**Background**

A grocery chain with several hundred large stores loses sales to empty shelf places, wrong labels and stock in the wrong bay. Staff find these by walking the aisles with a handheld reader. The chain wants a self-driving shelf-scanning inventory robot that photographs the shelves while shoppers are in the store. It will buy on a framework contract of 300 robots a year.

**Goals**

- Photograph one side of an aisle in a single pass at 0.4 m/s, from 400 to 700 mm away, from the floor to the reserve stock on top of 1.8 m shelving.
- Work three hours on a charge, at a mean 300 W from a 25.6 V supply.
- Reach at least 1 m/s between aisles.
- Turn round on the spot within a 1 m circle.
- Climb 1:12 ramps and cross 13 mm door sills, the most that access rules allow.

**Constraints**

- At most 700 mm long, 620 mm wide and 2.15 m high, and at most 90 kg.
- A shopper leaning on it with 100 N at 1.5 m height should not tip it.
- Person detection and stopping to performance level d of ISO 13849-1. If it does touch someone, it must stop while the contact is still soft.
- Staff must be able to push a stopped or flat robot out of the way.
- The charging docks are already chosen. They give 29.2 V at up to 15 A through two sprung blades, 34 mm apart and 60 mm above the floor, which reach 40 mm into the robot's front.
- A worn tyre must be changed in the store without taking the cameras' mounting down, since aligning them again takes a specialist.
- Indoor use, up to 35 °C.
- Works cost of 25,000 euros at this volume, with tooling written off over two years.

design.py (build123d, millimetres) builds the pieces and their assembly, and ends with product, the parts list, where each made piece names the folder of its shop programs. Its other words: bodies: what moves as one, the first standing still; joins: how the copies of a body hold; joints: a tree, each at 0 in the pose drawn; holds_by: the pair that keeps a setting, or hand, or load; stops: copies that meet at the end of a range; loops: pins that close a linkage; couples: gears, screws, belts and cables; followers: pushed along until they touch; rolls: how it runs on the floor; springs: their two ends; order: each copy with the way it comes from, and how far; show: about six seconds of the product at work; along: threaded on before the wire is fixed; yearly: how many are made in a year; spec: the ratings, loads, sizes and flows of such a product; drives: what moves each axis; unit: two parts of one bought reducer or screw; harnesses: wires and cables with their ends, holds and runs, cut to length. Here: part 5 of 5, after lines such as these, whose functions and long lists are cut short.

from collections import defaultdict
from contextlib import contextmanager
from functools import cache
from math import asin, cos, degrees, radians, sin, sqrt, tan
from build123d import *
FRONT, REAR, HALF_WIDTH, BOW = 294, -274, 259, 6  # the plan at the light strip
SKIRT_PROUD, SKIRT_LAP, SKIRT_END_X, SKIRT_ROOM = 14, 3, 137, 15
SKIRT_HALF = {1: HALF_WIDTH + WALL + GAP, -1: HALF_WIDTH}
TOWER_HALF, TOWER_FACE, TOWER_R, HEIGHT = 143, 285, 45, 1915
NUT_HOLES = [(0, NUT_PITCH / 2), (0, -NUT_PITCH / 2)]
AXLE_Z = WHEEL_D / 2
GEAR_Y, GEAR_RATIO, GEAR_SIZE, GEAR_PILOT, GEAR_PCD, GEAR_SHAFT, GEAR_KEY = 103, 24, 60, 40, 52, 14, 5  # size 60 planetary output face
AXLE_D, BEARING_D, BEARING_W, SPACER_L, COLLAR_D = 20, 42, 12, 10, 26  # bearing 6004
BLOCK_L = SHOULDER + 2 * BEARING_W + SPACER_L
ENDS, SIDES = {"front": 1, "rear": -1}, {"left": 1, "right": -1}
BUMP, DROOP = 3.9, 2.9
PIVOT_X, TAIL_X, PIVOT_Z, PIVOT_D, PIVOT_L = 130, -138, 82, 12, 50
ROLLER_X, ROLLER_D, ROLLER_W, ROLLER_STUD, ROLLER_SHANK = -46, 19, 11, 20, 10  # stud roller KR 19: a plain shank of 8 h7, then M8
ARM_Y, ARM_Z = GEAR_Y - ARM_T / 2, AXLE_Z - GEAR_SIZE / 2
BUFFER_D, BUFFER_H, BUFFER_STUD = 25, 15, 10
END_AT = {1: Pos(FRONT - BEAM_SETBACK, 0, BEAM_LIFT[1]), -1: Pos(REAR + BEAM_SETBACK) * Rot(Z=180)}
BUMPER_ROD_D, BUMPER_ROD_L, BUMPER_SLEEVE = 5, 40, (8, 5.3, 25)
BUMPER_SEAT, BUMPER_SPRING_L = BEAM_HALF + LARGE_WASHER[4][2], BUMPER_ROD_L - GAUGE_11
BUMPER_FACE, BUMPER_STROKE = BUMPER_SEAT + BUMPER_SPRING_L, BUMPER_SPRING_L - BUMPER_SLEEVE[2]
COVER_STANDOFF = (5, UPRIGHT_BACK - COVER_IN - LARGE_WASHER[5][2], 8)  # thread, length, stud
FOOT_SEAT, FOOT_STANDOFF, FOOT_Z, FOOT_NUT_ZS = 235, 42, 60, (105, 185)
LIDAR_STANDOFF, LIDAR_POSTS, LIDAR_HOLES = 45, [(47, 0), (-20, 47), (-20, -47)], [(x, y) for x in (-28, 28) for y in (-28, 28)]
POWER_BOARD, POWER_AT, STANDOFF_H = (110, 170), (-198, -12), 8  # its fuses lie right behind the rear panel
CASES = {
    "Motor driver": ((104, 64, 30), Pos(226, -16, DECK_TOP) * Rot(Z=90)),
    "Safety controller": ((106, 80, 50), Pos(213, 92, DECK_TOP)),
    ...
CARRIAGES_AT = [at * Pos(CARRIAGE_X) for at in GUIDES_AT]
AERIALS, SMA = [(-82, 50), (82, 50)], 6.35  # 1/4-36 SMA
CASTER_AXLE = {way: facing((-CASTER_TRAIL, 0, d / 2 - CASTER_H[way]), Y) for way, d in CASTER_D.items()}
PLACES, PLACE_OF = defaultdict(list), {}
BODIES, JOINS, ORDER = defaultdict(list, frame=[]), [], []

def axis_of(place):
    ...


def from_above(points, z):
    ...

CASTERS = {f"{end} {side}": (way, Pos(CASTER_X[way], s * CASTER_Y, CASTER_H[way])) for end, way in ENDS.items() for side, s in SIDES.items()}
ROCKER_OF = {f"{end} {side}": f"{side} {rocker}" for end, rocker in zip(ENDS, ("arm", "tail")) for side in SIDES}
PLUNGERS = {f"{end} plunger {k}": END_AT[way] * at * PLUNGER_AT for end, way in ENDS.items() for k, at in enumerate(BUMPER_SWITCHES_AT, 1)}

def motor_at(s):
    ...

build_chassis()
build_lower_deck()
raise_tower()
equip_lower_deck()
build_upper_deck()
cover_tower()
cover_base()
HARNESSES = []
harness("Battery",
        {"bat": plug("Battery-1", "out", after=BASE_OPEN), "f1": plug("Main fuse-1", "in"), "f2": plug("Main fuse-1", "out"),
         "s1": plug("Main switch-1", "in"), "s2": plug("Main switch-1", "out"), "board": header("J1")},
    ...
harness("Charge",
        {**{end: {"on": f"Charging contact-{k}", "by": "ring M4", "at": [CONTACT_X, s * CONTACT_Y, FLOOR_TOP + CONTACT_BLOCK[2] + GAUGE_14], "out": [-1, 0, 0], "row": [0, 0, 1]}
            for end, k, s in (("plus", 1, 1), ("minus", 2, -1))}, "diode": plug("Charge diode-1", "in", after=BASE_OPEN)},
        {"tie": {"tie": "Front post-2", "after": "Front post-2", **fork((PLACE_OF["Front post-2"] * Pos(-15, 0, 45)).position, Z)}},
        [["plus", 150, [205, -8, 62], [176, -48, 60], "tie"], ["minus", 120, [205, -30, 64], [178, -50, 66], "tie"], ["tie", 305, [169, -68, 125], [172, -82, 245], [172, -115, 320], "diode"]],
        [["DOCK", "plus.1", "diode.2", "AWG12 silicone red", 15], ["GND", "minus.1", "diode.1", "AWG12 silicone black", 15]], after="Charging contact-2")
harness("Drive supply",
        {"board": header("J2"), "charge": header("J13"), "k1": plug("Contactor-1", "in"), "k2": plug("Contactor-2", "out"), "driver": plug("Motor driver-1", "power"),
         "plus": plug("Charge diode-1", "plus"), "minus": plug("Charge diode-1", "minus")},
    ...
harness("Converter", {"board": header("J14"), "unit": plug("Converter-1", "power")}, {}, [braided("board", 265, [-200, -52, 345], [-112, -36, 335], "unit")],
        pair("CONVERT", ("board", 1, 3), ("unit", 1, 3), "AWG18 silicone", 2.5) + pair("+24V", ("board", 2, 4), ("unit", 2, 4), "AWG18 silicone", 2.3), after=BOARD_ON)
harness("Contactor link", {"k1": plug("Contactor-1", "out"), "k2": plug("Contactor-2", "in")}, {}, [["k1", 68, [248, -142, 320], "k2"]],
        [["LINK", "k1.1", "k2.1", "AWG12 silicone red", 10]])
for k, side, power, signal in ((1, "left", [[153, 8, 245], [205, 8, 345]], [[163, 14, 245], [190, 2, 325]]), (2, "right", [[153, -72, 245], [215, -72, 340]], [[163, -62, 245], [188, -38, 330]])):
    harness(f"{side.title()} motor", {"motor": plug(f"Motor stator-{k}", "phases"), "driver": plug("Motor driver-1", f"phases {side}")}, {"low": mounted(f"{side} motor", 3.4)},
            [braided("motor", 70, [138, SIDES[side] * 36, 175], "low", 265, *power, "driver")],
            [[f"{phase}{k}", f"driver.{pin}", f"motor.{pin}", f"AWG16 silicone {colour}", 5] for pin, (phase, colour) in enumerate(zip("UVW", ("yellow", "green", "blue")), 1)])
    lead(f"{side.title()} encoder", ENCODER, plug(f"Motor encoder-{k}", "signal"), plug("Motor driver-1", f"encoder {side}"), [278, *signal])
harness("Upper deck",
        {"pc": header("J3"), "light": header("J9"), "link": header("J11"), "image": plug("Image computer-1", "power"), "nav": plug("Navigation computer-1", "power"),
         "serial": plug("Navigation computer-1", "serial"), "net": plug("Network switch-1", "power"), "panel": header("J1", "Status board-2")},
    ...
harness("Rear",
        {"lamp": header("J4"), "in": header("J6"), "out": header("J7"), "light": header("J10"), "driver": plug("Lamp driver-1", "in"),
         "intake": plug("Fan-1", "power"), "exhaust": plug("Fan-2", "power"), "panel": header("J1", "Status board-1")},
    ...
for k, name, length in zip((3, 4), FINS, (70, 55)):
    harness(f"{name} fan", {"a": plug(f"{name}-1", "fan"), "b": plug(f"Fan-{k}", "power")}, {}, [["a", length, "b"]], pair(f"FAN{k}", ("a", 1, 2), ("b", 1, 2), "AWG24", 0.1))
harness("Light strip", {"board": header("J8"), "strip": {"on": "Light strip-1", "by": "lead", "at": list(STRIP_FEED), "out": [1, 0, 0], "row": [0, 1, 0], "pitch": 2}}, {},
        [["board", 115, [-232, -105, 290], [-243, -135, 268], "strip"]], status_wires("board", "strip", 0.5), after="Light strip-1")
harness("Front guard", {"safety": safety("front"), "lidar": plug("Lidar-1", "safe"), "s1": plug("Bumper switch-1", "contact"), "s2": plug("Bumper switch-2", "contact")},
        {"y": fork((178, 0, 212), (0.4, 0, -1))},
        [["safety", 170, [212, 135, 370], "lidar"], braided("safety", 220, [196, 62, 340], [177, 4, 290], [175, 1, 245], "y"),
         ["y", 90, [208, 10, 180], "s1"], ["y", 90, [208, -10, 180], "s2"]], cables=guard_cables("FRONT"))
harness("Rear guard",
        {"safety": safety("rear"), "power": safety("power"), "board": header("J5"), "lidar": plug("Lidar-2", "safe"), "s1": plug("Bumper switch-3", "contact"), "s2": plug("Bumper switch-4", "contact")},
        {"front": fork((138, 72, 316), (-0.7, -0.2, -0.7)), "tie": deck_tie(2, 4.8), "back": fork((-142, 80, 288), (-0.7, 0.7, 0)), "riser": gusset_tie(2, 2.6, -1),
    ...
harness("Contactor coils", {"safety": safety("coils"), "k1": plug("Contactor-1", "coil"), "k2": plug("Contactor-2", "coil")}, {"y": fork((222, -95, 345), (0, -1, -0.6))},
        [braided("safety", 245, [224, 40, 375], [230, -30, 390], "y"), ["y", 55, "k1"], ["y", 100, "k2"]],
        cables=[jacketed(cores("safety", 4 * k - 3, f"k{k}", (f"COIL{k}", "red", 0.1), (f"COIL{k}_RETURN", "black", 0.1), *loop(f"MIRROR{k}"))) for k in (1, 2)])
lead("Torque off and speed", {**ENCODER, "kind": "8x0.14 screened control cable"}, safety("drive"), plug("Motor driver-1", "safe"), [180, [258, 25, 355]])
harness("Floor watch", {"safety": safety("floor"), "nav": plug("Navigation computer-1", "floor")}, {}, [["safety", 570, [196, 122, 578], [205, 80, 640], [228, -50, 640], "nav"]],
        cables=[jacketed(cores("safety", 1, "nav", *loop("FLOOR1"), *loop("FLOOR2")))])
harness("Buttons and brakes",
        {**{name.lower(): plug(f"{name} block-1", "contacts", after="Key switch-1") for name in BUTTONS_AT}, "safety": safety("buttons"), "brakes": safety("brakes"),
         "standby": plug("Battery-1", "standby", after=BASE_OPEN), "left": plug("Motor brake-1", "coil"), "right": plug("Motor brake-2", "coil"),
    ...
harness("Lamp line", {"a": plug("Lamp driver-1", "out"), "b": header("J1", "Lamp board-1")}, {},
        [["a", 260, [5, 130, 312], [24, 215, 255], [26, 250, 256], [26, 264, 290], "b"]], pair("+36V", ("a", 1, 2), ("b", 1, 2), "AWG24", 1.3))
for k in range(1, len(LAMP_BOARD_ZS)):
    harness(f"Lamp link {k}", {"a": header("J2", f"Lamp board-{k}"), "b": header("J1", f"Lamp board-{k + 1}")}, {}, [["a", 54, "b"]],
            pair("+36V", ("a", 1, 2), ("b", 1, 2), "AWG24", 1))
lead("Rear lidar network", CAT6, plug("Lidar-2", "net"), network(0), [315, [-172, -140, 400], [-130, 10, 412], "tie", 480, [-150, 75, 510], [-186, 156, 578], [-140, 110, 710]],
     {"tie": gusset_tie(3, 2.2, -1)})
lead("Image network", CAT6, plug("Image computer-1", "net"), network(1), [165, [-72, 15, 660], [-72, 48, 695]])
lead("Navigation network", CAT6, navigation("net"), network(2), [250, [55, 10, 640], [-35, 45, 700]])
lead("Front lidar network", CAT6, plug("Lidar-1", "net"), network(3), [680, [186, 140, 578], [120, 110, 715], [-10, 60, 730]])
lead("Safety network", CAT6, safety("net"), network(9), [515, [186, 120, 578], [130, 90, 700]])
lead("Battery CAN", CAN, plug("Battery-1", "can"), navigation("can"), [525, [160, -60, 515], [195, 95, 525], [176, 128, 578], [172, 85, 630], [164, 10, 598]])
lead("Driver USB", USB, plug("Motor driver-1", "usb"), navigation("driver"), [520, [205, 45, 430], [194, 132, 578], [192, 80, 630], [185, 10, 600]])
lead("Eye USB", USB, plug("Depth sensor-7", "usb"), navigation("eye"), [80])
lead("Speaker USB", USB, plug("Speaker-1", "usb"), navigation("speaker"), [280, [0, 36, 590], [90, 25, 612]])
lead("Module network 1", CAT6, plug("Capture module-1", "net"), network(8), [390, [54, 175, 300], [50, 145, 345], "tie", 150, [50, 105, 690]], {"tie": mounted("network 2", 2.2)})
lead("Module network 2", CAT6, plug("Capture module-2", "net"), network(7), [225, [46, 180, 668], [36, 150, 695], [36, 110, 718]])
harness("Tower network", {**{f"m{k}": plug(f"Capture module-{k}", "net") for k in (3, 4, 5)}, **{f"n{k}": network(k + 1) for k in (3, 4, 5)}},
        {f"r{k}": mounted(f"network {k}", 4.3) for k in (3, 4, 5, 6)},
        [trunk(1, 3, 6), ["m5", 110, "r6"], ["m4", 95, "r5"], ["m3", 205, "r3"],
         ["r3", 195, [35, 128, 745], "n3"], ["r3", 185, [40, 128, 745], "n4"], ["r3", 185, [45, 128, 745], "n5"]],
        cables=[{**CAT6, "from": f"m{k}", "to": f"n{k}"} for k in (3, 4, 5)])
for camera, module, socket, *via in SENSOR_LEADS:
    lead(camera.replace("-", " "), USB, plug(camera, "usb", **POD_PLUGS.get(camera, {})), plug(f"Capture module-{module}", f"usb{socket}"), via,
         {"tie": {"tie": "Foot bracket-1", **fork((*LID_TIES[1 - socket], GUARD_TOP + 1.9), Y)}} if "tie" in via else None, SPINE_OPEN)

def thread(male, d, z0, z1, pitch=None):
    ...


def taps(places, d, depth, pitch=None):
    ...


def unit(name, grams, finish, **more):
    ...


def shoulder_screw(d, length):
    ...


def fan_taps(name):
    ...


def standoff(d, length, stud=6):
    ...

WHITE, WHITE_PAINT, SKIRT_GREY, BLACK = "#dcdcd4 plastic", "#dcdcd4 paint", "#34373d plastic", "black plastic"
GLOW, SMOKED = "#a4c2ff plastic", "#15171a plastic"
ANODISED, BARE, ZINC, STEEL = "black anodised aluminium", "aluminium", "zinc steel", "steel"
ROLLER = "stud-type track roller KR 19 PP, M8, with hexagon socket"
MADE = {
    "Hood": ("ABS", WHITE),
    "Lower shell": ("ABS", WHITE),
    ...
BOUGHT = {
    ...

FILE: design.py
    "Light strip": unit("flexible blue and green LED strip in opal silicone, 8 x 12, 24 V 12 W", 210, GLOW, material="silicone"),
    "Battery pad": unit("self-adhesive EPDM foam strip 38 x 6", 4, "black rubber", material="foam"),
    "Battery foot": unit("self-adhesive solid rubber strip 20 x 4", 15, "black rubber", material="rubber EPDM"),
    "Tie mount": unit("self-adhesive cable tie mount 19 x 19", 1, BLACK, material="PA6"),
    "Ball stud": unit("ball stud 8 mm, M4, hexagon 10", 28, ZINC, material="mild steel S235", threads=[thread(True, 4, 0, -6)]),
    "Slot nut": unit("T-slot nut with spring ball, slot 8, 2 x M5", 16, ZINC, material="mild steel S235", threads=taps(from_above(NUT_HOLES, -1), 5, 6)),
    "Motor driver": unit("dual brushless motor driver 18-50 V 2 x 20 A, with two-channel safe torque off, encoder outputs and USB", 300, ANODISED),
    "Safety controller": unit("two-channel safety controller 24 V 3 W, with speed monitor, brake output and Ethernet", 350, "yellow plastic"),
    "Converter": unit("buck-boost DC-DC converter, 18-36 V in, 24 V 100 W out, with overvoltage cut-out", 220, BARE),
    "Charge diode": unit("ideal diode module 60 V 30 A", 90, BARE),
    "Contactor": unit("DC contactor 50 A with mirror contact, coil 24 V 2 W", 160, "grey plastic"),
    "Lamp driver": unit("DC-DC lamp driver 18-32 V to 36 V 2 A, with enable input", 180, BARE),
    "Main fuse": unit("fuse holder with 30 A 32 V fuse", 50, BLACK),
    "Image computer": unit("image computer with Wi-Fi and a fused fan output, 9-36 V 90 W", 2600, ANODISED,
                           threads=taps(from_above(AERIALS, CASES["Image computer"][0][2]), SMA, 7, 0.706) + fan_taps("Image computer")),
    "Navigation computer": unit("navigation computer with inertial sensor, CAN, two isolated outputs and a fused fan output, 9-36 V 30 W", 1100, ANODISED, threads=fan_taps("Navigation computer")),
    "Network switch": unit("10-port PoE+ Ethernet switching hub, 12-36 V 8 W, with a 90 W budget for its ports", 650, "dark grey paint"),
    "Speaker": unit("USB speaker 5 V 2 W", 90, BLACK),
    "Capture module": unit("camera capture processor, 6 x USB 3, PoE, with clock-synchronised trigger, 4 W", 200, BARE),
    "Grommet": unit("rubber cable grommet for a 42 mm hole", 5, "black rubber", material="rubber EPDM"),
    "Small grommet": unit("rubber cable grommet for a 22 mm hole", 2, "black rubber", material="rubber EPDM"),
    "Stud grommet": unit("rubber grommet for an 8 mm ball stud", 1, "black rubber", material="rubber EPDM"),
    "Board standoff": standoff(3, STANDOFF_H),
    "Lidar standoff": standoff(4, LIDAR_STANDOFF),
    "Foot standoff": standoff(4, FOOT_STANDOFF),
    "Cover standoff": standoff(*COVER_STANDOFF),
    "Bearing inner ring": {"bought": "BEARING 6004"},
    "Bearing outer ring": {"bought": "BEARING 6004"},
    "Dowel": {"bought": "ISO2338 6x16"},
    "Locating pin": {"bought": "ISO2338 4x20"},
    "Pivot pin": {"bought": "ISO2338 12x50"},
    "Pivot bush": unit("oil-filled sintered bronze flanged bush ISO 2795, 12 x 15 x 12", 6, "bronze", material="sintered bronze"),
    "Roller stud": unit(ROLLER, 15, STEEL, threads=[thread(True, 8, -ROLLER_SHANK, -ROLLER_STUD)]),
    "Roller ring": unit(ROLLER, 14, STEEL),
    "Rubber buffer": unit("rubber buffer 25 x 15 with a steel stud M6", 16, "black rubber", material="rubber NR", threads=[thread(True, 6, 0, -BUFFER_STUD)]),
    "Bumper rod": shoulder_screw(BUMPER_ROD_D, BUMPER_ROD_L),
    "Bumper sleeve": unit("nylon spacer 8 x 5.3 x 25", 1, BLACK, material="PA6"),
    **{f"Large washer M{d}": unit(f"large washer ISO 7093 for M{d}", grams, ZINC, material="mild steel S235") for d, grams in ((4, 0.8), (5, 1.2))},
    "Set screw M5x8": {"bought": "ISO4026 M5x8"},
    "Backstop spacer": unit("nylon spacer 16 x 4.3 x 5", 1, BLACK, material="PA6"),
    "Lock washer": unit("wedge-locking washer pair M6", 0.8, ZINC, material="steel C45"),
    "Spring washer": {"bought": "DIN137 M4"},
    "Nut M3": {"bought": "ISO4032 M3"},
    "Screw M3x6": {"bought": "ISO4762 M3x6"},
    "Screw M3x8": {"bought": "ISO4762 M3x8"},
    "Screw M3x12": {"bought": "ISO4762 M3x12"},
    "Screw M3x16": {"bought": "ISO4762 M3x16"},
    "Screw M3x25": {"bought": "ISO4762 M3x25"},
    "Screw M4x8": {"bought": "ISO4762 M4x8"},
    "Screw M4x10": {"bought": "ISO4762 M4x10"},
    "Screw M4x12": {"bought": "ISO4762 M4x12"},
    "Screw M4x30": {"bought": "ISO4762 M4x30"},
    "Screw M4x35": {"bought": "ISO4762 M4x35"},
    "Screw M5x10": {"bought": "ISO4762 M5x10"},
    "Screw M5x14": {"bought": "ISO4762 M5x14"},
    "Screw M5x16": {"bought": "ISO4762 M5x16"},
    "Screw M5x45": {"bought": "ISO4762 M5x45"},
    "Screw M5x80": {"bought": "ISO4762 M5x80"},
    "Screw M6x10": {"bought": "ISO4762 M6x10"},
    "Screw M6x16": {"bought": "ISO4762 M6x16"},
    "Screw M6x20": {"bought": "ISO4762 M6x20"},
    "Screw M6x40": {"bought": "ISO4762 M6x40"},
    "Screw M8x20": {"bought": "ISO4762 M8x20"},
    "Screw M8x25": {"bought": "ISO4762 M8x25"},
    "Button screw M3x30": {"bought": "ISO7380 M3x30"},
    "Button screw M4x8": {"bought": "ISO7380 M4x8", "finish": ZINC},
    "Button screw M4x12": {"bought": "ISO7380 M4x12", "finish": "blackened steel"},
    "Button screw M5x6": {"bought": "ISO7380 M5x6"},
    "Button screw M5x10": {"bought": "ISO7380 M5x10"},
    "Button screw M6x20": {"bought": "ISO7380 M6x20"},
    "Countersunk screw M8x25": {"bought": "ISO10642 M8x25"},
    "Tapping screw": {"bought": "TAPPING 2.9x9.5", "finish": "blackened steel"},
    "Long tapping screw": {"bought": "TAPPING 2.9x13"},
    "Clinch nut M4": {"bought": "CLINCH M4"},
    "Clinch nut M5": {"bought": "CLINCH M5"},
    "Insert M4": {"bought": "INSERT M4x6"},
}

product = {
    "name": "Shelf-scanning inventory robot",
    "yearly": 300,
    "pieces": {**{name: {"folder": name.lower().replace(" ", "_"), "material": material, "finish": finish} for name, (material, finish) in MADE.items()}, **BOUGHT},
    "bodies": dict(BODIES),
    "joins": JOINS,
    "joints": [
        # The floor sets the rockers: a level one holds them at 0.
        *[{"name": f"{side} rocker", "type": "hinge", "on": "frame", "moves": f"{side} arm", "at": [PIVOT_X, s * ARM_Y, PIVOT_Z], "axis": [0, 1, 0], "range": [-DROOP, BUMP], "holds_by": "load"} for side, s in SIDES.items()],
        *[{"name": f"{side} tail", "type": "hinge", "on": "frame", "moves": f"{side} tail", "at": [TAIL_X, s * ARM_Y, PIVOT_Z], "axis": [0, 1, 0]} for side, s in SIDES.items()],
        *[{"name": f"{side} roller", "type": "hinge", "on": f"{side} arm", "moves": f"{side} roller", "at": [ROLLER_X, s * (GEAR_Y - 4), AXLE_Z], "axis": [0, 1, 0]} for side, s in SIDES.items()],
        *[{"name": f"{end} bumper", "type": "slide", "on": "frame", "moves": f"{end} bumper", "at": list((END_AT[way] * CARRIAGES_AT[0]).position), "axis": [-way, 0, 0], "range": [0, BUMPER_STROKE]}
          for end, way in ENDS.items()],
        *[{"name": name, "type": "slide", "on": "frame", "moves": name, "at": list(at.position), "axis": list(-axis_of(at)), "range": [0, BUMPER_STROKE]} for name, at in PLUNGERS.items()],
        *[{"name": f"{side} wheel", "type": "hinge", "on": f"{side} arm", "moves": f"{side} wheel", "at": [0, s * (GEAR_Y + BLOCK_L - BEARING_W), AXLE_Z], "axis": [0, 1, 0]} for side, s in SIDES.items()],
        *[{"name": f"{side} rotor", "type": "hinge", "on": f"{side} arm", "moves": f"{side} rotor", "at": list(motor_at(s).position), "axis": [1, 0, 0]} for side, s in SIDES.items()],
        *[{"name": f"{name} swivel", "type": "hinge", "on": ROCKER_OF[name], "moves": f"{name} fork", "at": list(at.position), "axis": [0, 0, 1]} for name, (_, at) in CASTERS.items()],
        *[{"name": f"{name} caster", "type": "hinge", "on": f"{name} fork", "moves": f"{name} caster", "at": list((at * CASTER_AXLE[way]).position), "axis": [0, 1, 0]} for name, (way, at) in CASTERS.items()],
    ],
    "loops": [{"between": [f"{side} tail", f"{side} arm"], "type": "slot", "at": [ROLLER_X, s * (GEAR_Y - 4), AXLE_Z], "axis": [0, 1, 0], "along": [1, 0, 0]} for side, s in SIDES.items()],
    "stops": [*[{"joint": f"{side} rocker", "at": at, "between": [f"{piece}-{k}", f"Rubber buffer-{k + first}"]}
                for k, side in enumerate(SIDES, 1) for at, piece, first in ((-DROOP, "Bearing block", 0), (BUMP, "Tail arm", 2))],
              *[{"joint": f"{end} bumper", "at": at, "between": [f"{end.title()} carrier-1", f"{stop}-{2 * k}"]}
                for k, end in enumerate(ENDS, 1) for at, stop in ((0, "Bumper rod"), (BUMPER_STROKE, "Bumper sleeve"))]],
    "springs": [{"copy": f"Bumper spring-{k}", "from": ["frame", list(at.position)], "to": [f"{end} bumper", list((at * Pos(Z=BUMPER_SPRING_L)).position)]}
                for k, (end, at) in enumerate(zip(sorted(2 * list(ENDS)), PLACES["Bumper spring"]), 1)],
    "followers": [{"joint": name, "between": [f"Switch plunger-{k}", f"{name.split()[0].title()} carrier-1"], "toward": -1} for k, name in enumerate(PLUNGERS, 1)],
    "couples": [{"follows": f"{side} rotor", "drive": f"{side} wheel", "ratio": s * GEAR_RATIO, "between": [f"Gearbox input-{k}", f"Gearbox output-{k}"], "unit": True}
                for k, (side, s) in enumerate(SIDES.items(), 1)],
    # The motor's 0.32 N m x 24 x 0.9 is 6.9 N m; the driver holds it to 5, and to 12 for seconds. 3000 rpm / 24 is 1.3 m/s.
    "drives": [{"joint": f"{side} wheel", "by": [f"Motor stator-{k}", f"Motor rotor-{k}"], "rated": 5, "peak": 12, "speed": 750, "brake": True} for k, side in enumerate(SIDES, 1)],
    "rolls": {"along": [1, 0, 0], "wheels": [[f"{side} wheel", f"Tyre-{k}"] for k, side in enumerate(SIDES, 1)] + [[f"{end} {side} caster", f"{end.title()} caster wheel-{k}"] for end in ENDS for k, side in enumerate(SIDES, 1)]},
    "harnesses": HARNESSES,
    "order": ORDER,
    "show": [{"light": True, "seconds": 0.5},
             {"move": {"roll": 1000}, "seconds": 2.5, "steady": True},
             {"move": {"roll": 900, **{f"{name} swivel": 180 for name in CASTERS}}, "seconds": 1},
             {"move": {"roll": 600}, "seconds": 2}],
    "spec": {"size": [FRONT - REAR + 2 * SKIRT_PROUD, SKIRT_HALF[1] + TOWER_FACE, HEIGHT],
             "grams": 80000,
             "volts": 25.6, "watts": 300, "run_hours": 3},
}
